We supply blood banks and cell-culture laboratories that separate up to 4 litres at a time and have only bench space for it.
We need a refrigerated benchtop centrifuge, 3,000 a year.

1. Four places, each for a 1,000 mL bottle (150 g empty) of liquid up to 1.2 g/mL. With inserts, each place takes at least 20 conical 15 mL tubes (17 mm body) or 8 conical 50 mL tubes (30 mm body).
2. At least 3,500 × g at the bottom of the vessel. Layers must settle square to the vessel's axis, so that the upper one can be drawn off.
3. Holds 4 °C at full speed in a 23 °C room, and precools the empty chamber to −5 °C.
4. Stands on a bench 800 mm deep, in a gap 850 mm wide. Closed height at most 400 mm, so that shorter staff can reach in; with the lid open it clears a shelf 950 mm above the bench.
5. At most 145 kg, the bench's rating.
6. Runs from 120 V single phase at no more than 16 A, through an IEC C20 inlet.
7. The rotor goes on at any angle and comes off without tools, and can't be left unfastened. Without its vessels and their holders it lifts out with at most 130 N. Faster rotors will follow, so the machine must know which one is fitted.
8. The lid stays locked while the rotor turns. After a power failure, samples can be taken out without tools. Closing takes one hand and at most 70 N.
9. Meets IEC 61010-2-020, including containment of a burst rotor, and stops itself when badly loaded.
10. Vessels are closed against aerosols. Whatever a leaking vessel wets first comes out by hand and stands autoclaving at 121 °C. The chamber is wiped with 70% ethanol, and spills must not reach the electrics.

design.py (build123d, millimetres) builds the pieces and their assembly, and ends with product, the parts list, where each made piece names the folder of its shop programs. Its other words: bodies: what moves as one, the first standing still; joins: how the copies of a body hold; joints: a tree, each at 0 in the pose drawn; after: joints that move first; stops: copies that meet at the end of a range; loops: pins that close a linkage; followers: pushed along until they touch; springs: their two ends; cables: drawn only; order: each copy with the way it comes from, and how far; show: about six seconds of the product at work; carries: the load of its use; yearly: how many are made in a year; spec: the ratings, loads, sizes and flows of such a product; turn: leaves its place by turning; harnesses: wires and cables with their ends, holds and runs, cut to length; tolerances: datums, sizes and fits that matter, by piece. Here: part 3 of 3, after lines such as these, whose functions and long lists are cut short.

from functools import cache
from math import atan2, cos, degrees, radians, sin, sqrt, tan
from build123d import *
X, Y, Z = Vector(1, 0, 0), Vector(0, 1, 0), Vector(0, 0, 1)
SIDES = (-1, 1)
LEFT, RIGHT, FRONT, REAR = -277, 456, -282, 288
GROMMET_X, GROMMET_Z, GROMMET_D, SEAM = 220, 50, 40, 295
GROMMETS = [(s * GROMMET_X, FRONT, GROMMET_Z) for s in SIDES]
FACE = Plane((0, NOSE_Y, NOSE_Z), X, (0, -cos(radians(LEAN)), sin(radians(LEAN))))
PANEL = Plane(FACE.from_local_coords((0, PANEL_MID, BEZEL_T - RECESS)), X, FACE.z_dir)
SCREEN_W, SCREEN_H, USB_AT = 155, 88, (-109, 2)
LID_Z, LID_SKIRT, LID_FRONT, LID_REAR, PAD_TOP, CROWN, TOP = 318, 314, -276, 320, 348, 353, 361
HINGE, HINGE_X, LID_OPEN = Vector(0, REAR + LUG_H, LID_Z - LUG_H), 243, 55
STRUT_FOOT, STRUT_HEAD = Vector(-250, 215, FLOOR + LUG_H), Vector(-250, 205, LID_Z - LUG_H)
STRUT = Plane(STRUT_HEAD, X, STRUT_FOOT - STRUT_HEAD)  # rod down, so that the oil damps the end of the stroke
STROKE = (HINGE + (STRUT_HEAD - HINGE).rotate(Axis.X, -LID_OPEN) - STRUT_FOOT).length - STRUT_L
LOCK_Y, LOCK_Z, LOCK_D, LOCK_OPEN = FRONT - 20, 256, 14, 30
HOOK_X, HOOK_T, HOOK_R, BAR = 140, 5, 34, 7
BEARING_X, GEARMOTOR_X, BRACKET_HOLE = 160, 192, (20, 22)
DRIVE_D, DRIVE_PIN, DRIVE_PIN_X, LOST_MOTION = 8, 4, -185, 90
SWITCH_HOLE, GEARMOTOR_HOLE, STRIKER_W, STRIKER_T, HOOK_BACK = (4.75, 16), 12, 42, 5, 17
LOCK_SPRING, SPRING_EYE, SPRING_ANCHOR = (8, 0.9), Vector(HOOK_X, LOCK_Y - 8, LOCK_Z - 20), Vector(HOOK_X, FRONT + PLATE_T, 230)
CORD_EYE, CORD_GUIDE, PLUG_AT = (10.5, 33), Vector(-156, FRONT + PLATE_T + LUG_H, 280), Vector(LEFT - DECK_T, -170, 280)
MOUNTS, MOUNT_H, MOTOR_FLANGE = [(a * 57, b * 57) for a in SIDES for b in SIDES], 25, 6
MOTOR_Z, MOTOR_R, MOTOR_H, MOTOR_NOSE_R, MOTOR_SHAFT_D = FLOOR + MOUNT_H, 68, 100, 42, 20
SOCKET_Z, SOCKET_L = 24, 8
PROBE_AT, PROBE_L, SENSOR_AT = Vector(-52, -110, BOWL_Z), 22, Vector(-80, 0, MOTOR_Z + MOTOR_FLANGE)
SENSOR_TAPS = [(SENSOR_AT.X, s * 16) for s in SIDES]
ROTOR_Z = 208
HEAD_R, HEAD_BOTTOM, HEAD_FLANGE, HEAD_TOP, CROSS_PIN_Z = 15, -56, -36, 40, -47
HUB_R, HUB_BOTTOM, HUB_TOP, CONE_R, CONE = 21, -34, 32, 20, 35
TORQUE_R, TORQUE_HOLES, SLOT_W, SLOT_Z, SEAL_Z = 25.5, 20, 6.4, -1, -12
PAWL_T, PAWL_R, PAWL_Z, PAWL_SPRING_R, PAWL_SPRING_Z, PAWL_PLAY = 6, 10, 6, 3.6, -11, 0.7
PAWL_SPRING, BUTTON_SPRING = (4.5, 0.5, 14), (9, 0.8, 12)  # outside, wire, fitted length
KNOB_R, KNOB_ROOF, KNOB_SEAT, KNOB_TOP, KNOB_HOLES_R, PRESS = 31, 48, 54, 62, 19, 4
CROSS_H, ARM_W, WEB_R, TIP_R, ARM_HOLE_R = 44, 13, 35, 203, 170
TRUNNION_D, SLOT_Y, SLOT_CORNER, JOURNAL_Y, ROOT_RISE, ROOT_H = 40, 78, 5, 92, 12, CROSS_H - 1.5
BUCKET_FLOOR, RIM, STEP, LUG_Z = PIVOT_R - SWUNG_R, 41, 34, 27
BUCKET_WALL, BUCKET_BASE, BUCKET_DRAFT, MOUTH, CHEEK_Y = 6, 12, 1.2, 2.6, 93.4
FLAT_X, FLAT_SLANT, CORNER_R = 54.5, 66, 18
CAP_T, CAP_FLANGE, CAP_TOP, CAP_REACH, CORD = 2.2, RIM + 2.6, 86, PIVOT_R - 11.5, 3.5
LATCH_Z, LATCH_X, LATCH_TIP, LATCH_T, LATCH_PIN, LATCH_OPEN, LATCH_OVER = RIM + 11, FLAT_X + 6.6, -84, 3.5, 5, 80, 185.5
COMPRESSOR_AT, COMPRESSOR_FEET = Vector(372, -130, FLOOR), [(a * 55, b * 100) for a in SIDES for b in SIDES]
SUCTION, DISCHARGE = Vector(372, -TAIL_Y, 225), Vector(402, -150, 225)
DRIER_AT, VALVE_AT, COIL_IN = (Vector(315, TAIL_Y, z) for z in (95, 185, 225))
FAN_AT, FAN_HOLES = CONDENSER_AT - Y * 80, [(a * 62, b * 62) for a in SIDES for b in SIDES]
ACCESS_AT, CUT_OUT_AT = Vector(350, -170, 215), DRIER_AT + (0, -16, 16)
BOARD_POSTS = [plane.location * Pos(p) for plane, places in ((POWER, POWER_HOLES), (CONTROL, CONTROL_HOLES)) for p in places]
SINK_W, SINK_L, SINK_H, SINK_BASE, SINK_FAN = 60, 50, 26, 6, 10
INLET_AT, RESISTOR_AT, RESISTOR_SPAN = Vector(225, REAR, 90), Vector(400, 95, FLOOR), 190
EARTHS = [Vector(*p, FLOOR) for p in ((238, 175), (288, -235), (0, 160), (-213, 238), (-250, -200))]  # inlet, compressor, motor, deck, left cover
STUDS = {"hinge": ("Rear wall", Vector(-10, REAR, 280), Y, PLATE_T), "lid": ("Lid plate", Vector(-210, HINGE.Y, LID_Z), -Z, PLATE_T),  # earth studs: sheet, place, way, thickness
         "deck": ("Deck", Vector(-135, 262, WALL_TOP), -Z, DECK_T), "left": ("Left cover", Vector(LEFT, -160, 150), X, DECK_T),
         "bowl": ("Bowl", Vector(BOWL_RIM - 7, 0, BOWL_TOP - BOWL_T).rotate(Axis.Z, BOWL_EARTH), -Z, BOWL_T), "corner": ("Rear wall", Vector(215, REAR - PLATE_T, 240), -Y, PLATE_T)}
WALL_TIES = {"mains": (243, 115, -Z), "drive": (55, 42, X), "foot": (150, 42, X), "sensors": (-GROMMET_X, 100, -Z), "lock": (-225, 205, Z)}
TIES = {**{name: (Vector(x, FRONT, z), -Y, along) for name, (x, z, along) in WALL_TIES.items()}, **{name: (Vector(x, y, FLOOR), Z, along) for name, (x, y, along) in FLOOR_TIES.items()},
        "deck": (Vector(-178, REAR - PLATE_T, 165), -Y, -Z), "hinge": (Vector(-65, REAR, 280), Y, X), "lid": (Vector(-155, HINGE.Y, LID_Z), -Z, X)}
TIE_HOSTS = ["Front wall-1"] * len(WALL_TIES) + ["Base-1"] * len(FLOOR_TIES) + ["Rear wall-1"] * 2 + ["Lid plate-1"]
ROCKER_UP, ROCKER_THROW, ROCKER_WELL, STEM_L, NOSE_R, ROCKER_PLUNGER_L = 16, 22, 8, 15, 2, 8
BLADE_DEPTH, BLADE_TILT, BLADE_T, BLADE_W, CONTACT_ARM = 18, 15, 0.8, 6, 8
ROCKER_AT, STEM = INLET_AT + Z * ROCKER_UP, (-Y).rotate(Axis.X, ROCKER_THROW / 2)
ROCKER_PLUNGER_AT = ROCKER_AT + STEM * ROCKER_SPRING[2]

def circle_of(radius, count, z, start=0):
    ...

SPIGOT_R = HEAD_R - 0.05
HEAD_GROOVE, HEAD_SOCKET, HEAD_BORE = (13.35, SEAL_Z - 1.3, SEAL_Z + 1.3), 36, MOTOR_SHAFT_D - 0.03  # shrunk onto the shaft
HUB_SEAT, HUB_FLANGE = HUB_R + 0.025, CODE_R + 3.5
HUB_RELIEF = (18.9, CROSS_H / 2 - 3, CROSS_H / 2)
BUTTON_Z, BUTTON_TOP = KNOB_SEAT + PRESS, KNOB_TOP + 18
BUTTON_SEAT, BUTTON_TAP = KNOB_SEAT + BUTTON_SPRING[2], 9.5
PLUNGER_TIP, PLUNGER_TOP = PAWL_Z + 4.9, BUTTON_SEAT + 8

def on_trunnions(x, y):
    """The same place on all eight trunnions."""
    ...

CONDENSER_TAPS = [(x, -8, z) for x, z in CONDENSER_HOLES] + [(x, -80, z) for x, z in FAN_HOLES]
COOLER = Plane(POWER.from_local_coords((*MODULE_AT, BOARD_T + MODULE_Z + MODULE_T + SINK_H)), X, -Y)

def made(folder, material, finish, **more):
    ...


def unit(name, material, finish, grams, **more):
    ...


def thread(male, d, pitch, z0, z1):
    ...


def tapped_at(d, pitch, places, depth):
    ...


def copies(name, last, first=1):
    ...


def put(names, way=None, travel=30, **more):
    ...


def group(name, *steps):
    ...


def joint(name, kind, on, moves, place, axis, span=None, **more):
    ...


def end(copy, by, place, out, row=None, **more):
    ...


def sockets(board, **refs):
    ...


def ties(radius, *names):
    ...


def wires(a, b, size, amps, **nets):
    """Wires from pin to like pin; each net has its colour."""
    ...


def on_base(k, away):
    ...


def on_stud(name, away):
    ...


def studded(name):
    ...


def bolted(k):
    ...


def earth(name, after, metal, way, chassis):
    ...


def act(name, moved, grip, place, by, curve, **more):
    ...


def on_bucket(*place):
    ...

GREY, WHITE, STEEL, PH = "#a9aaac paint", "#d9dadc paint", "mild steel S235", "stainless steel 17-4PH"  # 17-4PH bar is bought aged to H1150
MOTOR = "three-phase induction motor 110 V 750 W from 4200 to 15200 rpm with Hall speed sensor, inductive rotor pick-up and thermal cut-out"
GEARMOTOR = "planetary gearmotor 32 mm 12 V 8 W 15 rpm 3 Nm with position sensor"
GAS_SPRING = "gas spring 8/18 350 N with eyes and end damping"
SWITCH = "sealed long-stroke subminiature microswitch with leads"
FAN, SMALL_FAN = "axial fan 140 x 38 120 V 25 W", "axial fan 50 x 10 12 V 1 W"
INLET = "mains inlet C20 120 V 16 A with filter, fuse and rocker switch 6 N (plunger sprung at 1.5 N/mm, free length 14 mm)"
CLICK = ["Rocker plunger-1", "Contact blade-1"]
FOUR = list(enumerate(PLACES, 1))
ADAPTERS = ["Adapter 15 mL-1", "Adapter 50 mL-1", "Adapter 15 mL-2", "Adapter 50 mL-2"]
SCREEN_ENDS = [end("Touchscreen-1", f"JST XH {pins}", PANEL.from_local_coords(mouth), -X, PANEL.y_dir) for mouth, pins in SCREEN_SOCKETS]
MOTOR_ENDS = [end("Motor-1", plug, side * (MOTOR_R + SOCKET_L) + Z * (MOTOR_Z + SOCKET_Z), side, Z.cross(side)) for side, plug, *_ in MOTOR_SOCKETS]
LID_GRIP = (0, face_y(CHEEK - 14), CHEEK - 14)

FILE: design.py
LID_LUGS, RIBS, STUD_NUMBER = copies("Lug", 6, 3), copies("Lid rib", 2), {name: k for k, name in enumerate(STUDS, 1)}
WIRED, TIE_MOUNTS = "Board screw-1", copies("Tie mount", len(TIES))
UNLOCKED = {"lock drive": LOST_MOTION + LOCK_OPEN}
OPEN = {**UNLOCKED, "lid": LID_OPEN}

product = {
    "name": "Refrigerated benchtop centrifuge, 4 L",
    "yearly": 3000,
    "pieces": {
        "Base": made("base", STEEL, GREY),
        "Guard ring": made("guard_ring", "structural steel S355", GREY),
        "Front wall": made("front_wall", STEEL, GREY),
        "Rear wall": made("rear_wall", STEEL, GREY),
        "Deck": made("deck", "steel DC01", WHITE),
        "Left cover": made("left_cover", "steel DC01", WHITE),
        "Lug": made("lug", STEEL, GREY),
        "Hinge bracket": made("hinge_bracket", STEEL, GREY),
        "Foot": made("foot", "rubber NBR", "#77786f rubber"),
        "Side cover": made("side_cover", "PC-ABS V0", GREY),
        "Front cover": made("front_cover", "PC-ABS V0", GREY),
        "Bay front": made("bay_front", "PC-ABS V0", GREY),
        "Gutter": made("gutter", "PC-ABS V0", "black plastic"),
        "Bezel": made("bezel", "PC-ABS V0", "#0f5c9e plastic"),
        "Panel": made("panel", "PC-ABS V0", "#141c45 plastic"),
        "Lid plate": made("lid_plate", STEEL, GREY),
        "Lid rib": made("lid_rib", STEEL, GREY),
        "Lid skin": made("lid_skin", "PC-ABS V0", "#b6b6b8 paint"),
        "Lid foam": made("lid_foam", "foam", "#d8cf9f foam"),
        "Lid liner": made("lid_liner", "ABS V0", "#d9dadc plastic"),
        "Port pane": made("pane", "PC", "clear"),
        "View port": made("view_port", "PC", "clear"),
        "Striker": made("striker", "stainless steel 304", "stainless steel"),
        "Lock bracket": made("lock_bracket", STEEL, "zinc steel"),
        "Lock shaft": made("lock_shaft", "structural steel S355", "zinc steel"),
        "Lock spring": made("lock_spring", "stainless steel 304", "stainless steel"),
        "Hook": made("hook", "wear steel 450 HB", "zinc steel"),
        "Drive head": made("drive_head", PH, "stainless steel"),
        "Torque pin": made("torque_pin", PH, "stainless steel"),
        "Pawl": made("pawl", "stainless steel 420", "stainless steel"),
        "Pawl spring": made("pawl_spring", "stainless steel 304", "stainless steel"),
        "Rotor cross": made("cross", PH, "#85827e paint"),  # a low-friction coating
        "Hub": made("hub", PH, "stainless steel", threads=[thread(True, 40, 1.5, HUB_TOP, HUB_RELIEF[2])]),
        "Knob": made("knob", "stainless steel 303", "stainless steel", threads=[thread(False, 40, 1.5, CROSS_H / 2, HUB_TOP + 4)]),
        "Button": made("button", "aluminium 6061-T6", "#2f7a4c anodised", threads=[thread(False, 4, 0.7, BUTTON_SEAT, BUTTON_SEAT + BUTTON_TAP)]),
        "Plunger": made("plunger", PH, "stainless steel", threads=[thread(True, 4, 0.7, PLUNGER_TOP, BUTTON_SEAT)]),
        "Button spring": made("button_spring", "stainless steel 304", "stainless steel"),
        "Bucket": made("bucket", "aluminium 7075-T6", "black anodised"),
        "Adapter 15 mL": made("adapter_15", "PP", "#d5301c plastic"),
        "Adapter 50 mL": made("adapter_50", "PP", "#1f7a35 plastic"),
        "Cap": made("cap", "PEI", "clear amber"),
        "Latch": made("latch", "PPSU", "#e2443e plastic"),
        "Bowl": made("bowl", "stainless steel 304", "stainless steel"),
        "Cooling band": made("band", "copper", "copper"),
        "Rim gasket": made("gasket", "rubber EPDM", "black rubber"),
        "Motor boot": made("boot", "rubber EPDM", "black rubber"),
        "Foam jacket": made("jacket", "foam", "#d8cf9f foam"),
        "Evaporator": made("evaporator", "copper", "copper"),
        "Discharge pipe": made("hot_line", "copper", "copper"),
        "Liquid pipe": made("liquid_line", "copper", "copper"),
        "Power board": made("power_board", "FR4", "green plastic"),
        "Control board": made("control_board", "FR4", "green plastic"),
        "Heat sink": made("heat_sink", "aluminium 6063-T6", "black anodised"),
        "Power module": unit("three-phase IGBT module 600 V 10 A, SDIP-25L", "epoxy moulding compound", "black plastic", 14),
        **{f"{name} screw": {"bought": "ISO7380 M3x6"} for name in ("Deck", "Left", "Inlet", "Gutter")},
        **{f"{name} screw": {"bought": "ISO7380 M4x10"} for name in ("Front", "Bay", "Lid", "Sensor", "Condenser", "Fan", "Resistor")},
        **{f"{name} screw": {"bought": "ISO7380 M3x16"} for name in ("Sink fan", "Post")},
        **{f"{name} screw": {"bought": "ISO4762 M6x12"} for name in ("Foot", "Motor")},
        **{f"{name} screw": {"bought": "ISO4762 M3x8"} for name in ("Gearmotor", "Board")},
        **{f"{name} insert": {"bought": "INSERT M4x8"} for name in ("Front", "Bay", "Lid")},
        "Right screw": {"bought": "ISO7380 M3x8"},
        "Right washer": {"bought": "ISO7089 M3"},
        "Sink screw": {"bought": "ISO4762 M3x10"},
        "Bracket screw": {"bought": "ISO7380 M5x14"},
        "Bracket nut": {"bought": "ISO7040 M5"},
        "Earth screw": {"bought": "ISO7380 M4x8"},
        "Earth stud": {"bought": "STUD M4x10"},
        "Earth nut": {"bought": "ISO4032 M4"},
        "Compressor screw": {"bought": "ISO4762 M6x20"},
        "Switch screw": {"bought": "ISO4762 M2x10"},
        "Foot washer": {"bought": "ISO7089 M6"},
        "Standoff": {"bought": "STANDOFF M3x12"},
        "Clip": {"bought": "DIN6799 6"},
        "Cross pin": unit("grooved pin ISO 8740 6 x 60", "stainless steel 303", "stainless steel", 13),
        "Drive pin": unit("half-grooved pin ISO 8745 4 x 10", "steel C45", "zinc steel", 1),
        "Pawl pin": unit("half-grooved pin ISO 8745 3 x 18", "stainless steel 303", "stainless steel", 1),
        "Foot sleeve": unit("spacer sleeve 8 x 6.2 x 4", STEEL, "zinc steel", 0.6),
        "Lock spacer": unit("spacer sleeve 18 x 14.2 x 16", "acetal (POM)", "black plastic", 2),
        "Sink post": unit("spacer sleeve 6 x 3.2 x 10", STEEL, "zinc steel", 1.6),
        "Drain pipe": unit("PVC pipe 10 x 8", "PVC", "grey plastic", 8),
        "Cord bush": unit("snap-in bush 8 x 4 for 6 mm plate", "PA6", "black plastic", 0.4),
        **{f"{name} lagging": unit("self-adhesive closed-cell insulating tape 50 x 3", "foam", "black foam", grams) for name, grams in (("Feed", 12), ("Suction", 20))},
        "Head O-ring": {"bought": "ORING 26.5x2"},
        "Cap seal": unit("O-ring 130 x 3.5 silicone 40 Shore A", "silicone", "#c98a1a rubber", 5),
        "Hinge pin": unit("grooved clevis pin 8 x 24", "stainless steel 303", "stainless steel", 11),
        "Latch pin": unit("round-head grooved pin ISO 8746 5 x 8", "stainless steel 303", "stainless steel", 2),
        **{f"{name} lock washer": unit("serrated lock washer DIN 6798 A4.3", "spring steel", "zinc steel", 0.2) for name in ("Earth", "Stud")},
        "Tie mount": unit("self-adhesive cable tie mount 19 x 19", "PA6 V0", "white plastic", 0.8),
        "Lock bush": unit("clip-in plain bearing 14 x 16 for 3 mm sheet", "acetal (POM)", "black plastic", 1),
        "Grommet": unit("open grommet for a 40 mm hole", "rubber EPDM", "black rubber", 5, flexible=True),
        "Release plug": unit("snap-in pull plug 12 mm with cord eye", "PA6", "grey plastic", 2),
        "Motor mount": unit("rubber-metal buffer 25 x 25, M6 x 10 stud and M6 socket", "rubber NR", "black rubber", 40, threads=[thread(True, 6, 1, 0, -10), thread(False, 6, 1, MOUNT_H, MOUNT_H - 8)]),
        "Motor": unit(MOTOR, "aluminium A380", "aluminium", 8000, threads=tapped_at(4, 0.7, SENSOR_TAPS, Z * MOTOR_FLANGE)),
        "Motor shaft": unit(MOTOR, "alloy steel 42CrMo4", "steel", 340),
        "Gearmotor": unit(GEARMOTOR, STEEL, "zinc steel", 200, threads=tapped_at(3, 0.5, [Y * s * GEARMOTOR_HOLE for s in SIDES], Z * -7)),
        "Gearmotor shaft": unit(GEARMOTOR, "steel C45", "steel", 8),
        "Gas spring": unit(GAS_SPRING, STEEL, "black paint", 140),
        "Gas spring rod": unit(GAS_SPRING, "steel C45", "chrome", 80),
        "Fan": unit(FAN, "aluminium A380", "black paint", 600),
        "Fan impeller": unit(FAN, "PBT-GF30", "black plastic", 120),
        "Sink fan": unit(SMALL_FAN, "PBT-GF30 V0", "black plastic", 14),
        "Sink fan impeller": unit(SMALL_FAN, "PBT-GF30 V0", "black plastic", 5),
        "Mains inlet": unit(INLET, "PA6 V0", "black plastic", 140),
        "Mains rocker": unit(INLET, "PA6 V0", "black plastic", 4),
        "Rocker spring": unit(INLET, "spring steel", "zinc steel", 0.2),
        "Rocker plunger": unit(INLET, "PA6 V0", "white plastic", 0.1),
        "Contact blade": unit(INLET, "copper", "silver", 0.9),
        "Compressor": unit("hermetic compressor 120 V 500 W with overload cut-out, on grommets", STEEL, "black paint", 10000),
        "Condenser": unit("finned condenser 152 x 260 x 80 with shroud", "copper", "aluminium", 1800, threads=tapped_at(4, 0.7, CONDENSER_TAPS, Y * 8)),
        "Drier": unit("filter-drier 20 x 90 with two inlets", "copper", "copper", 50),
        "Access valve": unit("refrigerant access valve 1/4 SAE with cap and 6 mm tail", "brass CW617N", "brass", 25),
        "Pressure switch": unit("high-pressure cut-out switch 25 bar 120 V 6 A with 6 mm tail and leads", "brass CW617N", "brass", 45),
        "Expansion valve": unit("automatic expansion valve 6 to 10 mm", "brass CW617N", "brass", 120),
        "Touchscreen": unit("7 inch touchscreen display module 12 V 4 W, serial, with USB host", "glass", "#1d3038 plastic", 230),
        "USB socket": unit("USB-A panel socket with lead", "PBT-GF30", "#c8c8c8 plastic", 12),
        "Light pipe": unit("flanged light pipe 3 x 70", "PC", "#2030c0 plastic", 1),
        "Lid switch": unit(SWITCH, "PBT-GF30", "black plastic", 3),
        "Lid switch button": unit(SWITCH, "acetal (POM)", "red plastic", 0.05),
        "Imbalance sensor": unit("accelerometer sensor 3.3 V", "PBT-GF30", "black plastic", 12),
        "Temperature probe": unit("NTC temperature probe 10k, sealed", "stainless steel 304", "stainless steel", 9),
        "Brake resistor": unit("aluminium-housed brake resistor 100 ohm 400 W with thermal cut-out", "aluminium 6063-T6", "aluminium", 950),
    },
    "bodies": {
        "frame": ["Base-1"],  # motor and compressor sway on their rubber mounts
        "lid": ["Lid plate-1", "Lid skin-1", "Lid foam-1", "Lid liner-1", "Port pane-1", "View port-1", *copies("Lid insert", 8), *copies("Lid screw", 8), *copies("Striker", 2),
                *LID_LUGS, *RIBS, "Hinge pin-4", "Clip-4", "Earth stud-2", "Stud lock washer-2", "Earth nut-2", TIE_MOUNTS[-1]],
        "strut": ["Gas spring-1"],
        "strut rod": ["Gas spring rod-1"],
        "lock": ["Lock shaft-1", *copies("Hook", 2), *copies("Lock spacer", 2)],
        "lock drive": ["Gearmotor shaft-1", "Drive pin-1"],
        "spindle": ["Motor shaft-1", "Drive head-1", "Cross pin-1", "Head O-ring-1", *copies("Torque pin", 2), *copies("Pawl pin", 2), *copies("Pawl spring", 2)],
        "pawl 1": ["Pawl-1"],
        "pawl 2": ["Pawl-2"],
        "rotor": ["Rotor cross-1", "Hub-1", "Knob-1", "Button spring-1"],
        "button": ["Button-1", "Plunger-1"],
        **{f"bucket {k}": [f"Bucket-{k}", ADAPTERS[k - 1]] for k, _ in FOUR},
        **{f"cap {k}": [f"Cap-{k}", f"Cap seal-{k}", *copies("Latch pin", 2 * k, 2 * k - 1)] for k, _ in FOUR},
        **{f"latch {k}": [f"Latch-{k}"] for k, _ in FOUR},
        "impeller": ["Fan impeller-1"],
        "sink impeller": ["Sink fan impeller-1"],
        "rocker": ["Mains rocker-1", "Rocker spring-1"],
        "rocker plunger": ["Rocker plunger-1"],
        "contact blade": ["Contact blade-1"],
        "switch button": ["Lid switch button-1"],
    },
    "joins": [
        *[[name, "Base-1", "weld"] for name in ("Guard ring-1", "Front wall-1", "Rear wall-1", "Lug-1", "Lug-2")],  # MIG fillets
        *[[name, "Rear wall-1", "weld"] for name in copies("Hinge bracket", 4)],
        ["Lug-7", "Front wall-1", "weld"],
        *[[name, "Lid plate-1", "weld"] for name in LID_LUGS + RIBS + copies("Striker", 2)],
        *[[name, "Lock shaft-1", "weld"] for name in copies("Hook", 2)],  # TIG
        *[[name, "Front wall-1", "press"] for name in copies("Standoff", len(BOARD_POSTS))],  # self-clinching
        *[[f"Earth stud-{k}", f"{sheet}-1", "press"] for k, (sheet, *_) in enumerate(STUDS.values(), 1)],  # self-clinching
        *[[name, "Front wall-1", "snap"] for name in copies("Grommet", 2)],
        *[[name, host, "press"] for kind, count, host in (("Front insert", 6, "Front cover-1"), ("Bay insert", 4, "Bay front-1"), ("Lid insert", 8, "Lid skin-1")) for name in copies(kind, count)],  # knurled and heat-set
        *[[name, "Drive head-1", "press"] for name in ("Cross pin-1", *copies("Torque pin", 2), *copies("Pawl pin", 2))],
        *[[f"Lock bush-{k}", f"Lock bracket-{k}", "snap"] for k in (1, 2)],
        *[[f"{a}-1", f"{b}-1", "press"] for a, b in (("Cross pin", "Motor shaft"), ("Drive head", "Motor shaft"), ("Hub", "Rotor cross"), ("Drive pin", "Gearmotor shaft"))],
        *[[f"{a}-1", f"{b}-1", "glue"] for a, b in (("Bezel", "Front cover"), ("Panel", "Bezel"), ("Touchscreen", "Panel"), ("USB socket", "Panel"), ("Light pipe", "Front cover"), ("Drain pipe", "Gutter"))],
        *[[f"{a}-1", f"{b}-1", "glue"] for a, b in (("Lid foam", "Lid plate"), ("Lid liner", "Lid foam"), ("Feed lagging", "Evaporator"), ("Suction lagging", "Evaporator"))],
        *[[f"{a}-1", f"{b}-1", "glue"] for a, b in (("Port pane", "Lid plate"), ("Lid liner", "Port pane"), ("Lid liner", "Lid plate"), ("Gutter", "Front wall"))],  # beads of silicone
        *[[f"{a}-1", f"{b}-1", "glue"] for a, b in (("View port", "Lid skin"), ("View port", "Lid plate"), ("Rim gasket", "Deck"), ("Motor boot", "Bowl"), ("Temperature probe", "Bowl"))],  # silicone, which seals the chamber
        ["Release plug-1", "Left cover-1", "snap"],
        ["Cord bush-1", "Lug-7", "snap"],
        ["Foam jacket-1", "Bowl-1", "overmould"],
        ["Cooling band-1", "Bowl-1", "glue"],  # heat-conducting epoxy
        *[[a, b, "glue"] for a, b in (("Knob-1", "Hub-1"), ("Button-1", "Plunger-1"), *zip(copies("Motor screw", 4), copies("Motor mount", 4)))],  # thread locker on screwed joints
        *[[name, host, "glue"] for kind, count, host in (("Motor mount", 4, "Base-1"), ("Compressor screw", 4, "Base-1"), ("Sensor screw", 2, "Motor-1"), ("Fan screw", 4, "Condenser-1")) for name in copies(kind, count)],  # thread locker on screwed joints
        *[[f"{a}-1", f"{b}-1", "solder"] for a, b in (("Power module", "Power board"), ("Evaporator", "Cooling band"), ("Compressor", "Discharge pipe"), ("Discharge pipe", "Condenser"), ("Condenser", "Liquid pipe"), ("Liquid pipe", "Drier"),
                                                      ("Drier", "Expansion valve"), ("Expansion valve", "Evaporator"), ("Evaporator", "Compressor"), ("Access valve", "Compressor"), ("Pressure switch", "Drier"))],  # pipe ends are torch brazed
        *[[ADAPTERS[k - 1], f"Bucket-{k}", "rests"] for k, _ in FOUR],
        *[[name, f"Cap-{k}", "press"] for k, _ in FOUR for name in (f"Cap seal-{k}", *copies("Latch pin", 2 * k, 2 * k - 1))],  # the seal is stretched onto the spigot
        *[[name, host, "glue"] for name, host in zip(TIE_MOUNTS, TIE_HOSTS)],
    ],
    "joints": [
        joint("lock drive", "hinge", "frame", "lock drive", (0, LOCK_Y, LOCK_Z), -X, [-LOST_MOTION, LOST_MOTION + LOCK_OPEN], holds_by=["Gearmotor-1", "Gearmotor shaft-1"]),
        joint("lock", "hinge", "frame", "lock", (0, LOCK_Y, LOCK_Z), -X, [0, LOCK_OPEN]),
        joint("lid", "hinge", "frame", "lid", HINGE, -X, [0, LID_OPEN], after=UNLOCKED),
        joint("strut swing", "hinge", "frame", "strut rod", STRUT_FOOT, -X),
        joint("strut stroke", "slide", "strut rod", "strut", STRUT_HEAD, -STRUT.z_dir, [0, STROKE], holds_by=["Gas spring-1", "Gas spring rod-1"]),
        joint("spin", "hinge", "frame", "spindle", Z * MOTOR_Z, Z),
        joint("rotor lift", "slide", "spindle", "rotor", Z * ROTOR_Z, Z, [0, 70], comes_out=True, holds_by="hand", after={**OPEN, "button": PRESS}),  # the pawls hold it down, a hand only once it is freed
        joint("button", "slide", "rotor", "button", Z * (ROTOR_Z + KNOB_SEAT), -Z, [0, PRESS]),
        *[joint(f"pawl {k}", "hinge", "spindle", f"pawl {k}", (s * PAWL_R, 0, ROTOR_Z + PAWL_Z), Y * -s, [0, 12]) for k, s in ((1, 1), (2, -1))],  # without a rotor they swing a little further out
        *[joint(f"bucket {k}", "turn-slide", "rotor", f"bucket {k}", p.position, Z, {"turn": [0, 90], "slide": [0, 110]}, about=-p.y_axis.direction, comes_out=True, after=OPEN, holds_by="load") for k, p in FOUR],
        *[joint(f"cap {k}", "slide", f"bucket {k}", f"cap {k}", p.position + Z * RIM, Z, [0, 35], comes_out=True, holds_by="hand", after={**OPEN, f"latch {k}": LATCH_OPEN}) for k, p in FOUR],  # the latch holds it down, a hand only once it is freed
        *[joint(f"latch {k}", "hinge", f"cap {k}", f"latch {k}", p.position + Z * LATCH_Z, -p.x_axis.direction, [0, LATCH_OVER], after=OPEN, holds_by=[f"Latch-{k}", f"Bucket-{k}"]) for k, p in FOUR],
        joint("lid switch", "slide", "frame", "switch button", (3.2 - BEARING_X, LOCK_Y, LOCK_Z + HOOK_R - BAR), Z, [-3.5, 2]),
        joint("fan", "hinge", "frame", "impeller", FAN_AT, Y),
        joint("sink fan", "hinge", "frame", "sink impeller", COOLER.origin, Y),
        joint("mains", "hinge", "frame", "rocker", ROCKER_AT, -X, [0, ROCKER_THROW], holds_by=CLICK),
        joint("rocker plunger", "slide", "rocker", "rocker plunger", ROCKER_PLUNGER_AT, -STEM, [0, 2]),
        joint("contact blade", "hinge", "frame", "contact blade", ROCKER_AT - Y * BLADE_DEPTH, X, [0, 2 * BLADE_TILT]),
    ],
    "loops": [{"between": ["strut", "lid"], "at": STRUT_HEAD, "axis": X}],
    "stops": [
        {"joint": "lid", "at": LID_OPEN, "between": ["Gas spring-1", "Gas spring rod-1"]},
        {"joint": "lid", "at": 0, "between": ["Lid plate-1", "Rim gasket-1"]},
        *[{"joint": "lock", "at": angle, "between": ["Hook-1", "Front wall-1"]} for angle in (0, LOCK_OPEN)],
        {"joint": "button", "at": 0, "between": ["Plunger-1", "Knob-1"]},
        {"joint": "button", "at": PRESS, "between": ["Button-1", "Knob-1"]},
        {"joint": "rotor lift", "at": 0, "between": ["Hub-1", "Drive head-1"]},
        *[{"joint": f"bucket {k}.slide", "at": 0, "between": [f"Bucket-{k}", "Rotor cross-1"]} for k, _ in FOUR],
        *[{"joint": f"cap {k}", "at": 0, "between": [f"Cap seal-{k}", f"Bucket-{k}"]} for k, _ in FOUR],
        *[{"joint": "mains", "at": angle, "between": ["Mains rocker-1", "Mains inlet-1"]} for angle in (0, ROCKER_THROW)],
        *[{"joint": "contact blade", "at": angle, "between": ["Contact blade-1", "Mains inlet-1"]} for angle in (0, 2 * BLADE_TILT)],
    ],
    "followers": [{"joint": f"pawl {k}", "between": [f"Pawl-{k}", "Plunger-1", "Hub-1"], "toward": -1} for k in (1, 2)]
    + [{"joint": "lid switch", "between": ["Lid switch button-1", "Striker-1"], "toward": 1}, {"joint": "lock", "between": ["Lock shaft-1", "Drive pin-1"], "toward": -1}]
    + [{"joint": "rocker plunger", "between": CLICK, "toward": -1}, {"joint": "contact blade", "between": CLICK[::-1], "toward": 1}],
    "springs": [
        {"copy": "Gas spring-1", "from": ["frame", STRUT_FOOT], "to": ["lid", STRUT_HEAD]},
        {"copy": "Lock spring-1", "from": ["lock", SPRING_EYE], "to": ["frame", SPRING_ANCHOR]},
        {"copy": "Button spring-1", "from": ["rotor", Z * (ROTOR_Z + KNOB_SEAT)], "to": ["button", Z * (ROTOR_Z + BUTTON_SEAT)]},
        *[{"copy": f"Pawl spring-{k}", "from": ["spindle", p], "to": [f"pawl {k}", p + Z * PAWL_SPRING[2]]} for k, p in enumerate(circle_of(PAWL_SPRING_R, 2, ROTOR_Z + PAWL_SPRING_Z), 1)],
        {"copy": "Rocker spring-1", "from": ["rocker", ROCKER_AT], "to": ["rocker plunger", ROCKER_PLUNGER_AT]},
    ],
    "cables": [{"d": 1.5, "finish": "red plastic", "through": [["lock", (-HOOK_X - HOOK_T / 2, LOCK_Y + CORD_EYE[0], LOCK_Z + CORD_EYE[1]), (-0.2, 1, 0)], ["frame", CORD_GUIDE, -X], ["frame", PLUG_AT + X * 11, -X]]}],  # release cord, knotted to hook and plug
    "harnesses": [
        {"name": "Power", "after": WIRED, "holds": ties(4.5, "mains", "drive", "foot", "right", "bay", "middle", "rear", "port", "motor"),
         "ends": {**sockets("Power", line="J1", cooling="J2", phases="J3", chopper="J4"),
                  "inlet": end("Mains inlet-1", "spade 6.3", INLET_AT + (0, -42, 10), -Y, X, pitch=14),
                  "compressor": end("Compressor-1", "spade 6.3", COMPRESSOR_AT + (-84, -55, 90), -Y, Z, pitch=12),
                  "fan": end("Fan-1", "lead", FAN_AT + (-49.5, -20, -49.5), -X - Z, Y),
                  "resistor": end("Brake resistor-1", "lead", RESISTOR_AT + (-40, -50, 12), -X, Y),
                  "cutout": end("Pressure switch-1", "lead", CUT_OUT_AT + (0, -34, -11), -Z, Y), "stator": MOTOR_ENDS[0]},
         "runs": [["line", 55, "mains"], ["cooling", 80, "mains"], ["mains", 135, (GROMMET_X + 12, FRONT - 20, GROMMET_Z + 25), (GROMMET_X + 3, FRONT, GROMMET_Z + 5), "right"],
                  ["phases", 70, "drive"], ["chopper", 100, "drive"], ["drive", 100, "foot", 125, (GROMMET_X - 25, FRONT - 20, GROMMET_Z - 7), (GROMMET_X - 4, FRONT, GROMMET_Z - 7), "right"],
                  {"via": ["right", 105, "port", 120, "motor", 135, "stator"], "cover": "sleeve"}, ["right", 135, "compressor"],
                  ["right", 140, "bay", 130, "middle", 135, "rear", 150, "inlet"], ["middle", 110, "resistor"], ["middle", 105, "cutout"], ["rear", 125, "fan"]],
         "wires": [*wires("line", "inlet", "2.5 mm2", 13.3, L="brown", N="blue"), *wires("cooling", "fan", "AWG20", 0.3, N="blue", COOL="black"),
                   ["N", "cooling.1", "compressor.1", "AWG16 blue", 5], ["COOL", "cooling.2", "cutout.1", "AWG16 black", 5], ["RUN", "cutout.2", "compressor.2", "AWG16 black", 5],
                   *wires("phases", "stator", "AWG18", 5, U="black", V="grey", W="brown"), *wires("chopper", "resistor", "AWG18 silicone", 2.2, BRAKE="white", VBUS="red")]},
        earth("Mains inlet", WIRED, end("Mains inlet-1", "spade 6.3", INLET_AT + (0, -42, -22), -Y), [85], on_base(1, Y)),
        earth("Compressor", WIRED, end("Compressor-1", "spade 6.3", COMPRESSOR_AT + (-84, -30, 70), -Z), [105], on_base(2, Y)),
        earth("Bowl", "@bowl", on_stud("bowl", X + Y), [145], on_stud("corner", Z)),
        earth("Motor", WIRED, end("Motor-1", "spade 6.3", (0, MOTOR_R, MOTOR_Z + SOCKET_Z), Y), [105], on_base(3, -Y)),
        earth("Deck", "Deck screw-1", on_stud("deck", -X), [165, "deck", 168], on_base(4, X + Y / 2)),
        earth("Left cover", "Clip-1", on_stud("left", -Z), [145], on_base(5, Y)),
        earth("Lid", "Clip-1", on_stud("lid", X), [46, "lid", 110, "hinge", 46], on_stud("hinge", -X)),
        {"name": "Sink fan", "after": WIRED, "ends": {**sockets("Power", plug="J6"), "fan": end("Sink fan-1", "lead", COOLER.from_local_coords((-12, SINK_L / 2, 4)), Z, X)},
         "runs": [{"via": ["plug", 105, "fan"], "cover": "sleeve"}], "wires": wires("plug", "fan", "AWG26", 0.1, **{"+12V": "red"}, GND="black")},
        {"name": "Sensors", "after": WIRED, "holds": ties(2.5, "sensors", "left", "gap", "ring"),
         "ends": {**sockets("Control", speed="J5", shake="J6", cold="J7"), "hall": MOTOR_ENDS[1],
                  "sensor": end("Imbalance sensor-1", "lead", SENSOR_AT + (-7, 0, 9), -X, Y), "probe": end("Temperature probe-1", "JST PH 2", PROBE_AT - Z * PROBE_L, -Z, X)},
         "runs": [["speed", 60, "sensors"], ["shake", 60, "sensors"], ["cold", 65, "sensors"], ["ring", 150, "sensor"], ["ring", 165, "probe"],
                  {"via": ["sensors", 105, GROMMETS[0], "left", 100, "gap", 75, "ring", 150, "hall"], "cover": "sleeve"}],
         "wires": [*wires("speed", "hall", "AWG26", 0.02, **{"+3V3": "red"}, TACHO="yellow", GND="black", HOT="orange", CODE="green"), *wires("shake", "sensor", "AWG26", 0.01, **{"+3V3": "red"}, SHAKE="violet", GND="black"),
                   *wires("cold", "probe", "AWG26", 0.01, TEMP="white", GND="black")]},
        {"name": "Lock", "after": WIRED, "holds": ties(2, "lock"),
         "ends": {**sockets("Control", plug="J3", lid="J4"), "gearmotor": end("Gearmotor-1", "lead", (-GEARMOTOR_X - 50, LOCK_Y, LOCK_Z - 14), -Z, X),
                  "switch": end("Lid switch-1", "lead", (4 - BEARING_X, LOCK_Y - 9, LOCK_Z + SWITCH_HOLE[1] - 2.5), (0, -0.4, -1), X)},
         "runs": [["plug", 85, "lock", 55, "gearmotor"], ["lid", 110, "lock", 125, (-175, FRONT - 39, 240), "switch"]],  # round the gutter's end, with a drip loop
         "wires": [*wires("plug", "gearmotor", "AWG24", 0.7, LOCK_B="blue", LOCK_A="brown", **{"+3V3": "red"}, LOCKED="yellow", GND="black"), *wires("lid", "switch", "AWG26", 0.03, LID="white", GND="black")]},
        {"name": "Link", "after": WIRED, "ends": {"control": {"board": "Control board-1", "ref": "J1", "exit": X}, "power": {"board": "Power board-1", "ref": "J5", "exit": -X}},
         "runs": [["control", 30, "power"]], "cables": [{"kind": "ribbon 16-way", "from": "control", "to": "power", "amps": 0.6}]},
        {"name": "Screen", "after": WIRED, "ends": {**sockets("Control", plug="J2"), "screen": SCREEN_ENDS[0]}, "runs": [["plug", 100, "screen"]],
         "wires": wires("plug", "screen", "AWG24", 0.35, **{"+12V": "red"}, GND="black", TX="white", RX="green")},
        {"name": "USB", "after": "USB socket-1", "ends": {"socket": end("USB socket-1", "lead", PANEL.from_local_coords(Vector(USB_AT) + (-4, 7, -7)), PANEL.y_dir, X), "screen": SCREEN_ENDS[1]},
         "runs": [{"via": ["socket", 36, "screen"], "cover": "twisted"}], "wires": wires("socket", "screen", "AWG26", 0.5, VUSB="red", DM="white", DP="green", GND="black")},
    ],
    "order": [
        put("Base"), put("Guard ring", Z), put(copies("Lug", 2), Z), group("wall", put("Front wall"), put("Lug-7", Y), put(copies("Standoff", len(BOARD_POSTS)), Y)), put("@wall", Z),
        group("rear", put("Rear wall"), put(copies("Hinge bracket", 4), Y), studded("hinge")[0], studded("corner")[0]), put("@rear", Z), *studded("hinge")[1:],

        *[put(f"{name}-{STUD_NUMBER['corner']}", path=[Y * -40, Z * 100]) for name in ("Stud lock washer", "Earth nut")],
        put(copies("Grommet", 2), Y, 15), put("Cord bush", -X, 15), put(TIE_MOUNTS[:len(WALL_TIES)], -Y), put(TIE_MOUNTS[len(WALL_TIES):-3], Z, 320), put(TIE_MOUNTS[-3], -Y), put(TIE_MOUNTS[-2], Y),
        put(copies("Foot", 6), -Z), put(copies("Foot sleeve", 6), -Z), put(copies("Foot washer", 6), -Z), put(copies("Foot screw", 6), -Z),
        group("bay", put("Bay front"), put(copies("Bay insert", 4), Y)), put("@bay", -Y), put(copies("Bay screw", 4), Y),
        group("head", put("Drive head"), put(copies("Torque pin", 2), Z)),  # heated to 300 C, it drops onto the shaft; O-ring and pawls follow when it is cold
        group("drive", put(["Motor-1", "Motor shaft-1"]), put("@head", Z, 50), put("Cross pin", Y, 70), put("Head O-ring", Z, 60), put(copies("Pawl spring", 2), Z, 60), put(copies("Pawl", 2), Z, 50), put(copies("Pawl pin", 2), Y),
              put("Imbalance sensor", Z), put(copies("Sensor screw", 2), Z)),
        put(copies("Motor mount", 4), Z), put("@drive", Z, 300), put(copies("Motor screw", 4), Z),
        put(["Mains inlet-1", "Mains rocker-1", "Rocker spring-1", *CLICK], Y, 60), put(copies("Inlet screw", 2), Y), put(copies("Earth lock washer", len(EARTHS)), Z), put(copies("Earth screw", len(EARTHS)), Z), put("Brake resistor", Z), put(copies("Resistor screw", 2), Z),
        group("condenser", put("Condenser"), put(["Fan-1", "Fan impeller-1"], -Y), put(copies("Fan screw", 4), -Y, 50), put("Liquid pipe", -Y), put("Drier", Z), put("Pressure switch", -Y), put("Expansion valve", Z)),
        put("@condenser", Z, 300), put(copies("Condenser screw", 4), Y), put("Compressor", Z, 300), put(copies("Compressor screw", 4), Z), put("Discharge pipe", Z, 200), put("Access valve", Z),
        group("lock shaft", put("Lock shaft"), put("Hook-1", -X, 60), put("Hook-2", X, 40), put("Lock spacer-1", -X, 60), put("Lock spacer-2", X, 40)),
        group("left bearing", put("Lock bracket-2"), put("Lock bush-2", X), put(["Lid switch-1", "Lid switch button-1"], X), put(copies("Switch screw", 2), X)),
        group("right bearing", put("Lock bracket-1"), put("Lock bush-1", -X)),
        group("lock drive", put("Lock bracket-3"), put(["Gearmotor-1", "Gearmotor shaft-1"], -X), put(copies("Gearmotor screw", 2), X), put("Drive pin", -Y)),
        put("@left bearing", -Y), *bolted(2), put("@lock shaft", X, 40), put("@right bearing", X), *bolted(1), put("@lock drive", -X), *bolted(3), put("Lock spring", -Z),
        group("gutter", put("Gutter"), put("Drain pipe", -Z)), put("@gutter", -Y, 50), put(copies("Gutter screw", 2), -Y),
        group("module", put("Heat sink"), put("Power module", Y), put(copies("Sink screw", 2), Y), put(["Sink fan-1", "Sink fan impeller-1"], -Y), put(copies("Sink fan screw", 4), -Y)),
        group("board", put("Power board"), put(copies("Sink post", 3), -Y), put("@module", -Y), put(copies("Post screw", 3), Y)), put("@board", -Y), put("Control board", -Y), put(copies("Board screw", len(BOARD_POSTS)), -Y),
        group("bowl", put("Bowl"), *studded("bowl"), group("coil", put("Cooling band"), put("Evaporator", -Z, 200)), put("@coil", -Z, 200), put("Foam jacket", in_place="poured")),
        put("@bowl", Z, 300), put("Temperature probe", Z), put("Feed lagging", in_place="wound"), put("Suction lagging", in_place="wound"),
        group("fascia", put("Bezel"), put("Panel", FACE.z_dir), put("Touchscreen", -FACE.z_dir), put("USB socket", -FACE.z_dir)),
        group("front", put("Front cover"), put(copies("Front insert", 6), Y), put("Light pipe", Y, 90), put("@fascia", -Y, 50)), put("@front", -Y, 80), put(copies("Front screw", 6), Y),
        group("deck", put("Deck"), *studded("deck")), put("@deck", Z, 50), put(copies("Deck screw", 4), Z), put("Side cover", X, 200), put(copies("Right washer", 4), X), put(copies("Right screw", 4), X),
        put("Motor boot", Z, 220), put("Rim gasket", Z),
        group("knob", put("Knob"), put("Plunger", -Z, 70), put("Button spring", Z), put("Button", Z)),
        group("rotor", put("Rotor cross"), put("Hub", -Z, 70), put("@knob", Z)), put("@rotor", Z, 150),  # the hub's cone folds the pawls in on its way down
        *[step for k, p in FOUR for step in (
            group(f"bucket {k}", put(f"Bucket-{k}"), put(ADAPTERS[k - 1], Z, 100), group(f"cap {k}", put(f"Cap-{k}"), put(f"Cap seal-{k}", -Z)), put(f"@cap {k}", Z, 40),
                  put(f"Latch-{k}", path=[Z * -1.2, p.y_axis.direction * -60]), put(f"Latch pin-{2 * k - 1}", -p.x_axis.direction), put(f"Latch pin-{2 * k}", p.x_axis.direction)),
            put(f"@bucket {k}", Z, 180))],
        group("lid", put("Lid plate"), put(LID_LUGS, -Z), put(RIBS, Z), put(copies("Striker", 2), Z, 50), *studded("lid"), put(TIE_MOUNTS[-1], -Z),
              put("Port pane", -Z), put("Lid foam", -Z), put("Lid liner", -Z),
              group("skin", put("Lid skin"), put(copies("Lid insert", 8), -Z)), put("@skin", Z, 60), put(copies("Lid screw", 8), -Z), put("View port", Z, 50),
              put(["Gas spring-1", "Gas spring rod-1"], -Z), put("Hinge pin-4", -X), put("Clip-4", Y, 15)),
        put("@lid", Z, 320),  # fitted with the hooks turned back
        put(copies("Hinge pin", 3), -X, 60), put(copies("Clip", 3), Y, 15),
        group("left", put("Left cover"), *studded("left")), put("@left", -X), put(copies("Left screw", 4), -X), put("Release plug", -X),
    ],
    "show": [
        {"move": {"mains": ROCKER_THROW, **UNLOCKED}, "seconds": 0.3}, {"move": {"lid": LID_OPEN}, "seconds": 1.1},
        {"move": {"spin": 90, **{f"bucket {k}.turn": 90 for k, _ in FOUR}}, "seconds": 1.4}, {"move": {"spin": 180, **{f"bucket {k}.turn": 0 for k, _ in FOUR}}, "seconds": 1.2},
        {"move": {"lid": 0}, "seconds": 0.9}, {"move": {"lock drive": -LOST_MOTION}, "seconds": 0.3}, {"move": {"lock drive": 0}, "seconds": 0.2},
        {"move": {"spin": 540, "fan": 360, "sink fan": 360, **{f"bucket {k}.turn": 90 for k, _ in FOUR}}, "light": True, "seconds": 1, "steady": True},
    ],
    "carries": [{"on": ADAPTERS, "newtons": 53}],  # 4 L at 1.2 g/mL with vessels, at rest; at full speed each bucket pulls 100 kN
    "tolerances": {
        "Drive head": {"general": "ISO 2768-fH", "datums": [[0, HEAD_BORE / 2, HEAD_BOTTOM + 3], [0, 26, HEAD_FLANGE]],  # the cone is ground to a gauge height of +-0.1
                       "features": [{"at": [0, HEAD_BORE / 2, HEAD_BOTTOM + 3], "size": "H6", "ra": 0.8}, {"at": [0, SPIGOT_R, SLOT_Z - 3], "size": "h6", "position": 0.01, "ra": 0.8},
                                    *({"at": [s * PAWL_R, 7, PAWL_Z], "d": 3, "position": 0.1} for s in SIDES)]},
        "Hub": {"general": "ISO 2768-fH", "datums": [[0, HEAD_R, 0], [0, 32, HUB_BOTTOM]],  # the cone is ground to a gauge height of +-0.1 from the ramp
                "features": [{"at": [0, HEAD_R, 0], "size": "H7", "ra": 0.8}, {"at": [0, HUB_SEAT, 0], "size": "h5", "position": 0.01, "ra": 0.8}]},
        "Rotor cross": {"general": "ISO 2768-mK", "datums": [[0, HUB_R, 0], [0, 24, -CROSS_H / 2]],
                        "features": [{"at": [0, HUB_R, 0], "size": "H6", "ra": 0.8},
                                     *({"at": p, "size": "h9", "position": 0.08, "ra": 0.8} for p in on_trunnions(0.1 - TRUNNION_D / 2, JOURNAL_Y - 4)),
                                     *({"at": p, "place": 0.1} for p in on_trunnions(0, SLOT_Y + 0.5))]},
        "Bucket": {"general": "ISO 2768-mK", "datums": [[FLAT_X + 4, 0, RIM], [0, SLOT_Y, 0]],
                   "features": [{"at": [0, -SLOT_Y, 0], "place": 0.15}, *({"at": [0, s * (JOURNAL_Y - 4), TRUNNION_D / 2], "size": "H9", "position": 0.1, "ra": 1.6} for s in SIDES)]},
    },
    "spec": {
        "size": [746, 690, 361], "grams": 120000, "volts": 120, "watts": 1450, "rpm": 4200, "rcf": 4122, "range_c": [-10, 40],
        "mates": [["Adapter 15 mL-1", "tube 15 hole"], ["Adapter 50 mL-1", "tube 50 hole"]],
        "wetted": [*ADAPTERS[:2], "Bucket-1", "Cap-1", "Cap seal-1"], "meets": ["water", "ethanol", "autoclave"],
        "flows": [{"of": "refrigerant", "bar": 18, "in": COIL_IN + Z * 12, "out": SUCTION + Z * 12, "bore": 7}],
        "acts": [
            act("switch on", "mains", "Mains rocker-1", INLET_AT + (0, 8, 6), ["Rocker spring-1", CLICK], [[0, 6.2], [8.3, 4.9], [13.7, -1], [ROCKER_THROW - 0.5, -1.9], [ROCKER_THROW, 3]]),
            act("raise the lid", "lid", "Lid skin-1", LID_GRIP, ["Gas spring-1"], [[0, -10], [25, -5], [LID_OPEN, -5]]),
            act("press the rotor button", "button", "Button-1", Z * (ROTOR_Z + BUTTON_TOP), ["Button spring-1", *copies("Pawl spring", 2)], [[0, 5.6], [2.4, 9], [2.5, 14.5], [PRESS, 18.5]]),
            act("lift", "rotor lift", "Knob-1", (KNOB_R, 0, ROTOR_Z + KNOB_TOP - 3), [["Head O-ring-1", "Hub-1"]], [[0, 185], [4, 185], [6, 166], [70, 166]]),
            act("bucket hang", "bucket 1.slide", "Bucket-1", on_bucket(FLAT_X + BUCKET_WALL, 20, RIM - 4), [], [[110, 19], [0, 19]]),
            act("check the bucket's swing", "bucket 1.turn", "Bucket-1", on_bucket(FLAT_X, 0, BUCKET_FLOOR), [["Bucket-1", "Rotor cross-1"]], [[0, 0.4], [45, 3.2], [90, 4.5]]),
            {"act": "tube from hole", "mate": "tube 15", "hold": "Adapter 15 mL-1", "from": 0, "to": 80, "by": [], "curve": [[0, 0.25], [80, 0.25]], "source": "worked"},
            act("seat the cap", "cap 1", "Cap-1", on_bucket(0, 0, CAP_TOP), [], [[35, -1.1], [0, -1.1]], hold="Bucket-1"),
            act("lid latch", "latch 1", "Latch-1", on_bucket(0, LATCH_TIP + 4, LATCH_Z - 2.5), [["Latch-1", "Bucket-1"], ["Cap seal-1", "Bucket-1"]], [[LATCH_OPEN, 0], [25, 0], [12, 18], [5, 9], [0, 6]], hold="Bucket-1"),
            act("door", "lid", "Lid skin-1", (0, -262, PAD_TOP), ["Gas spring-1", "bending of the gasket's lip"], [[LID_OPEN, 13], [25, 15], [1, 22], [0.2, 60]]),
        ],
    },
}
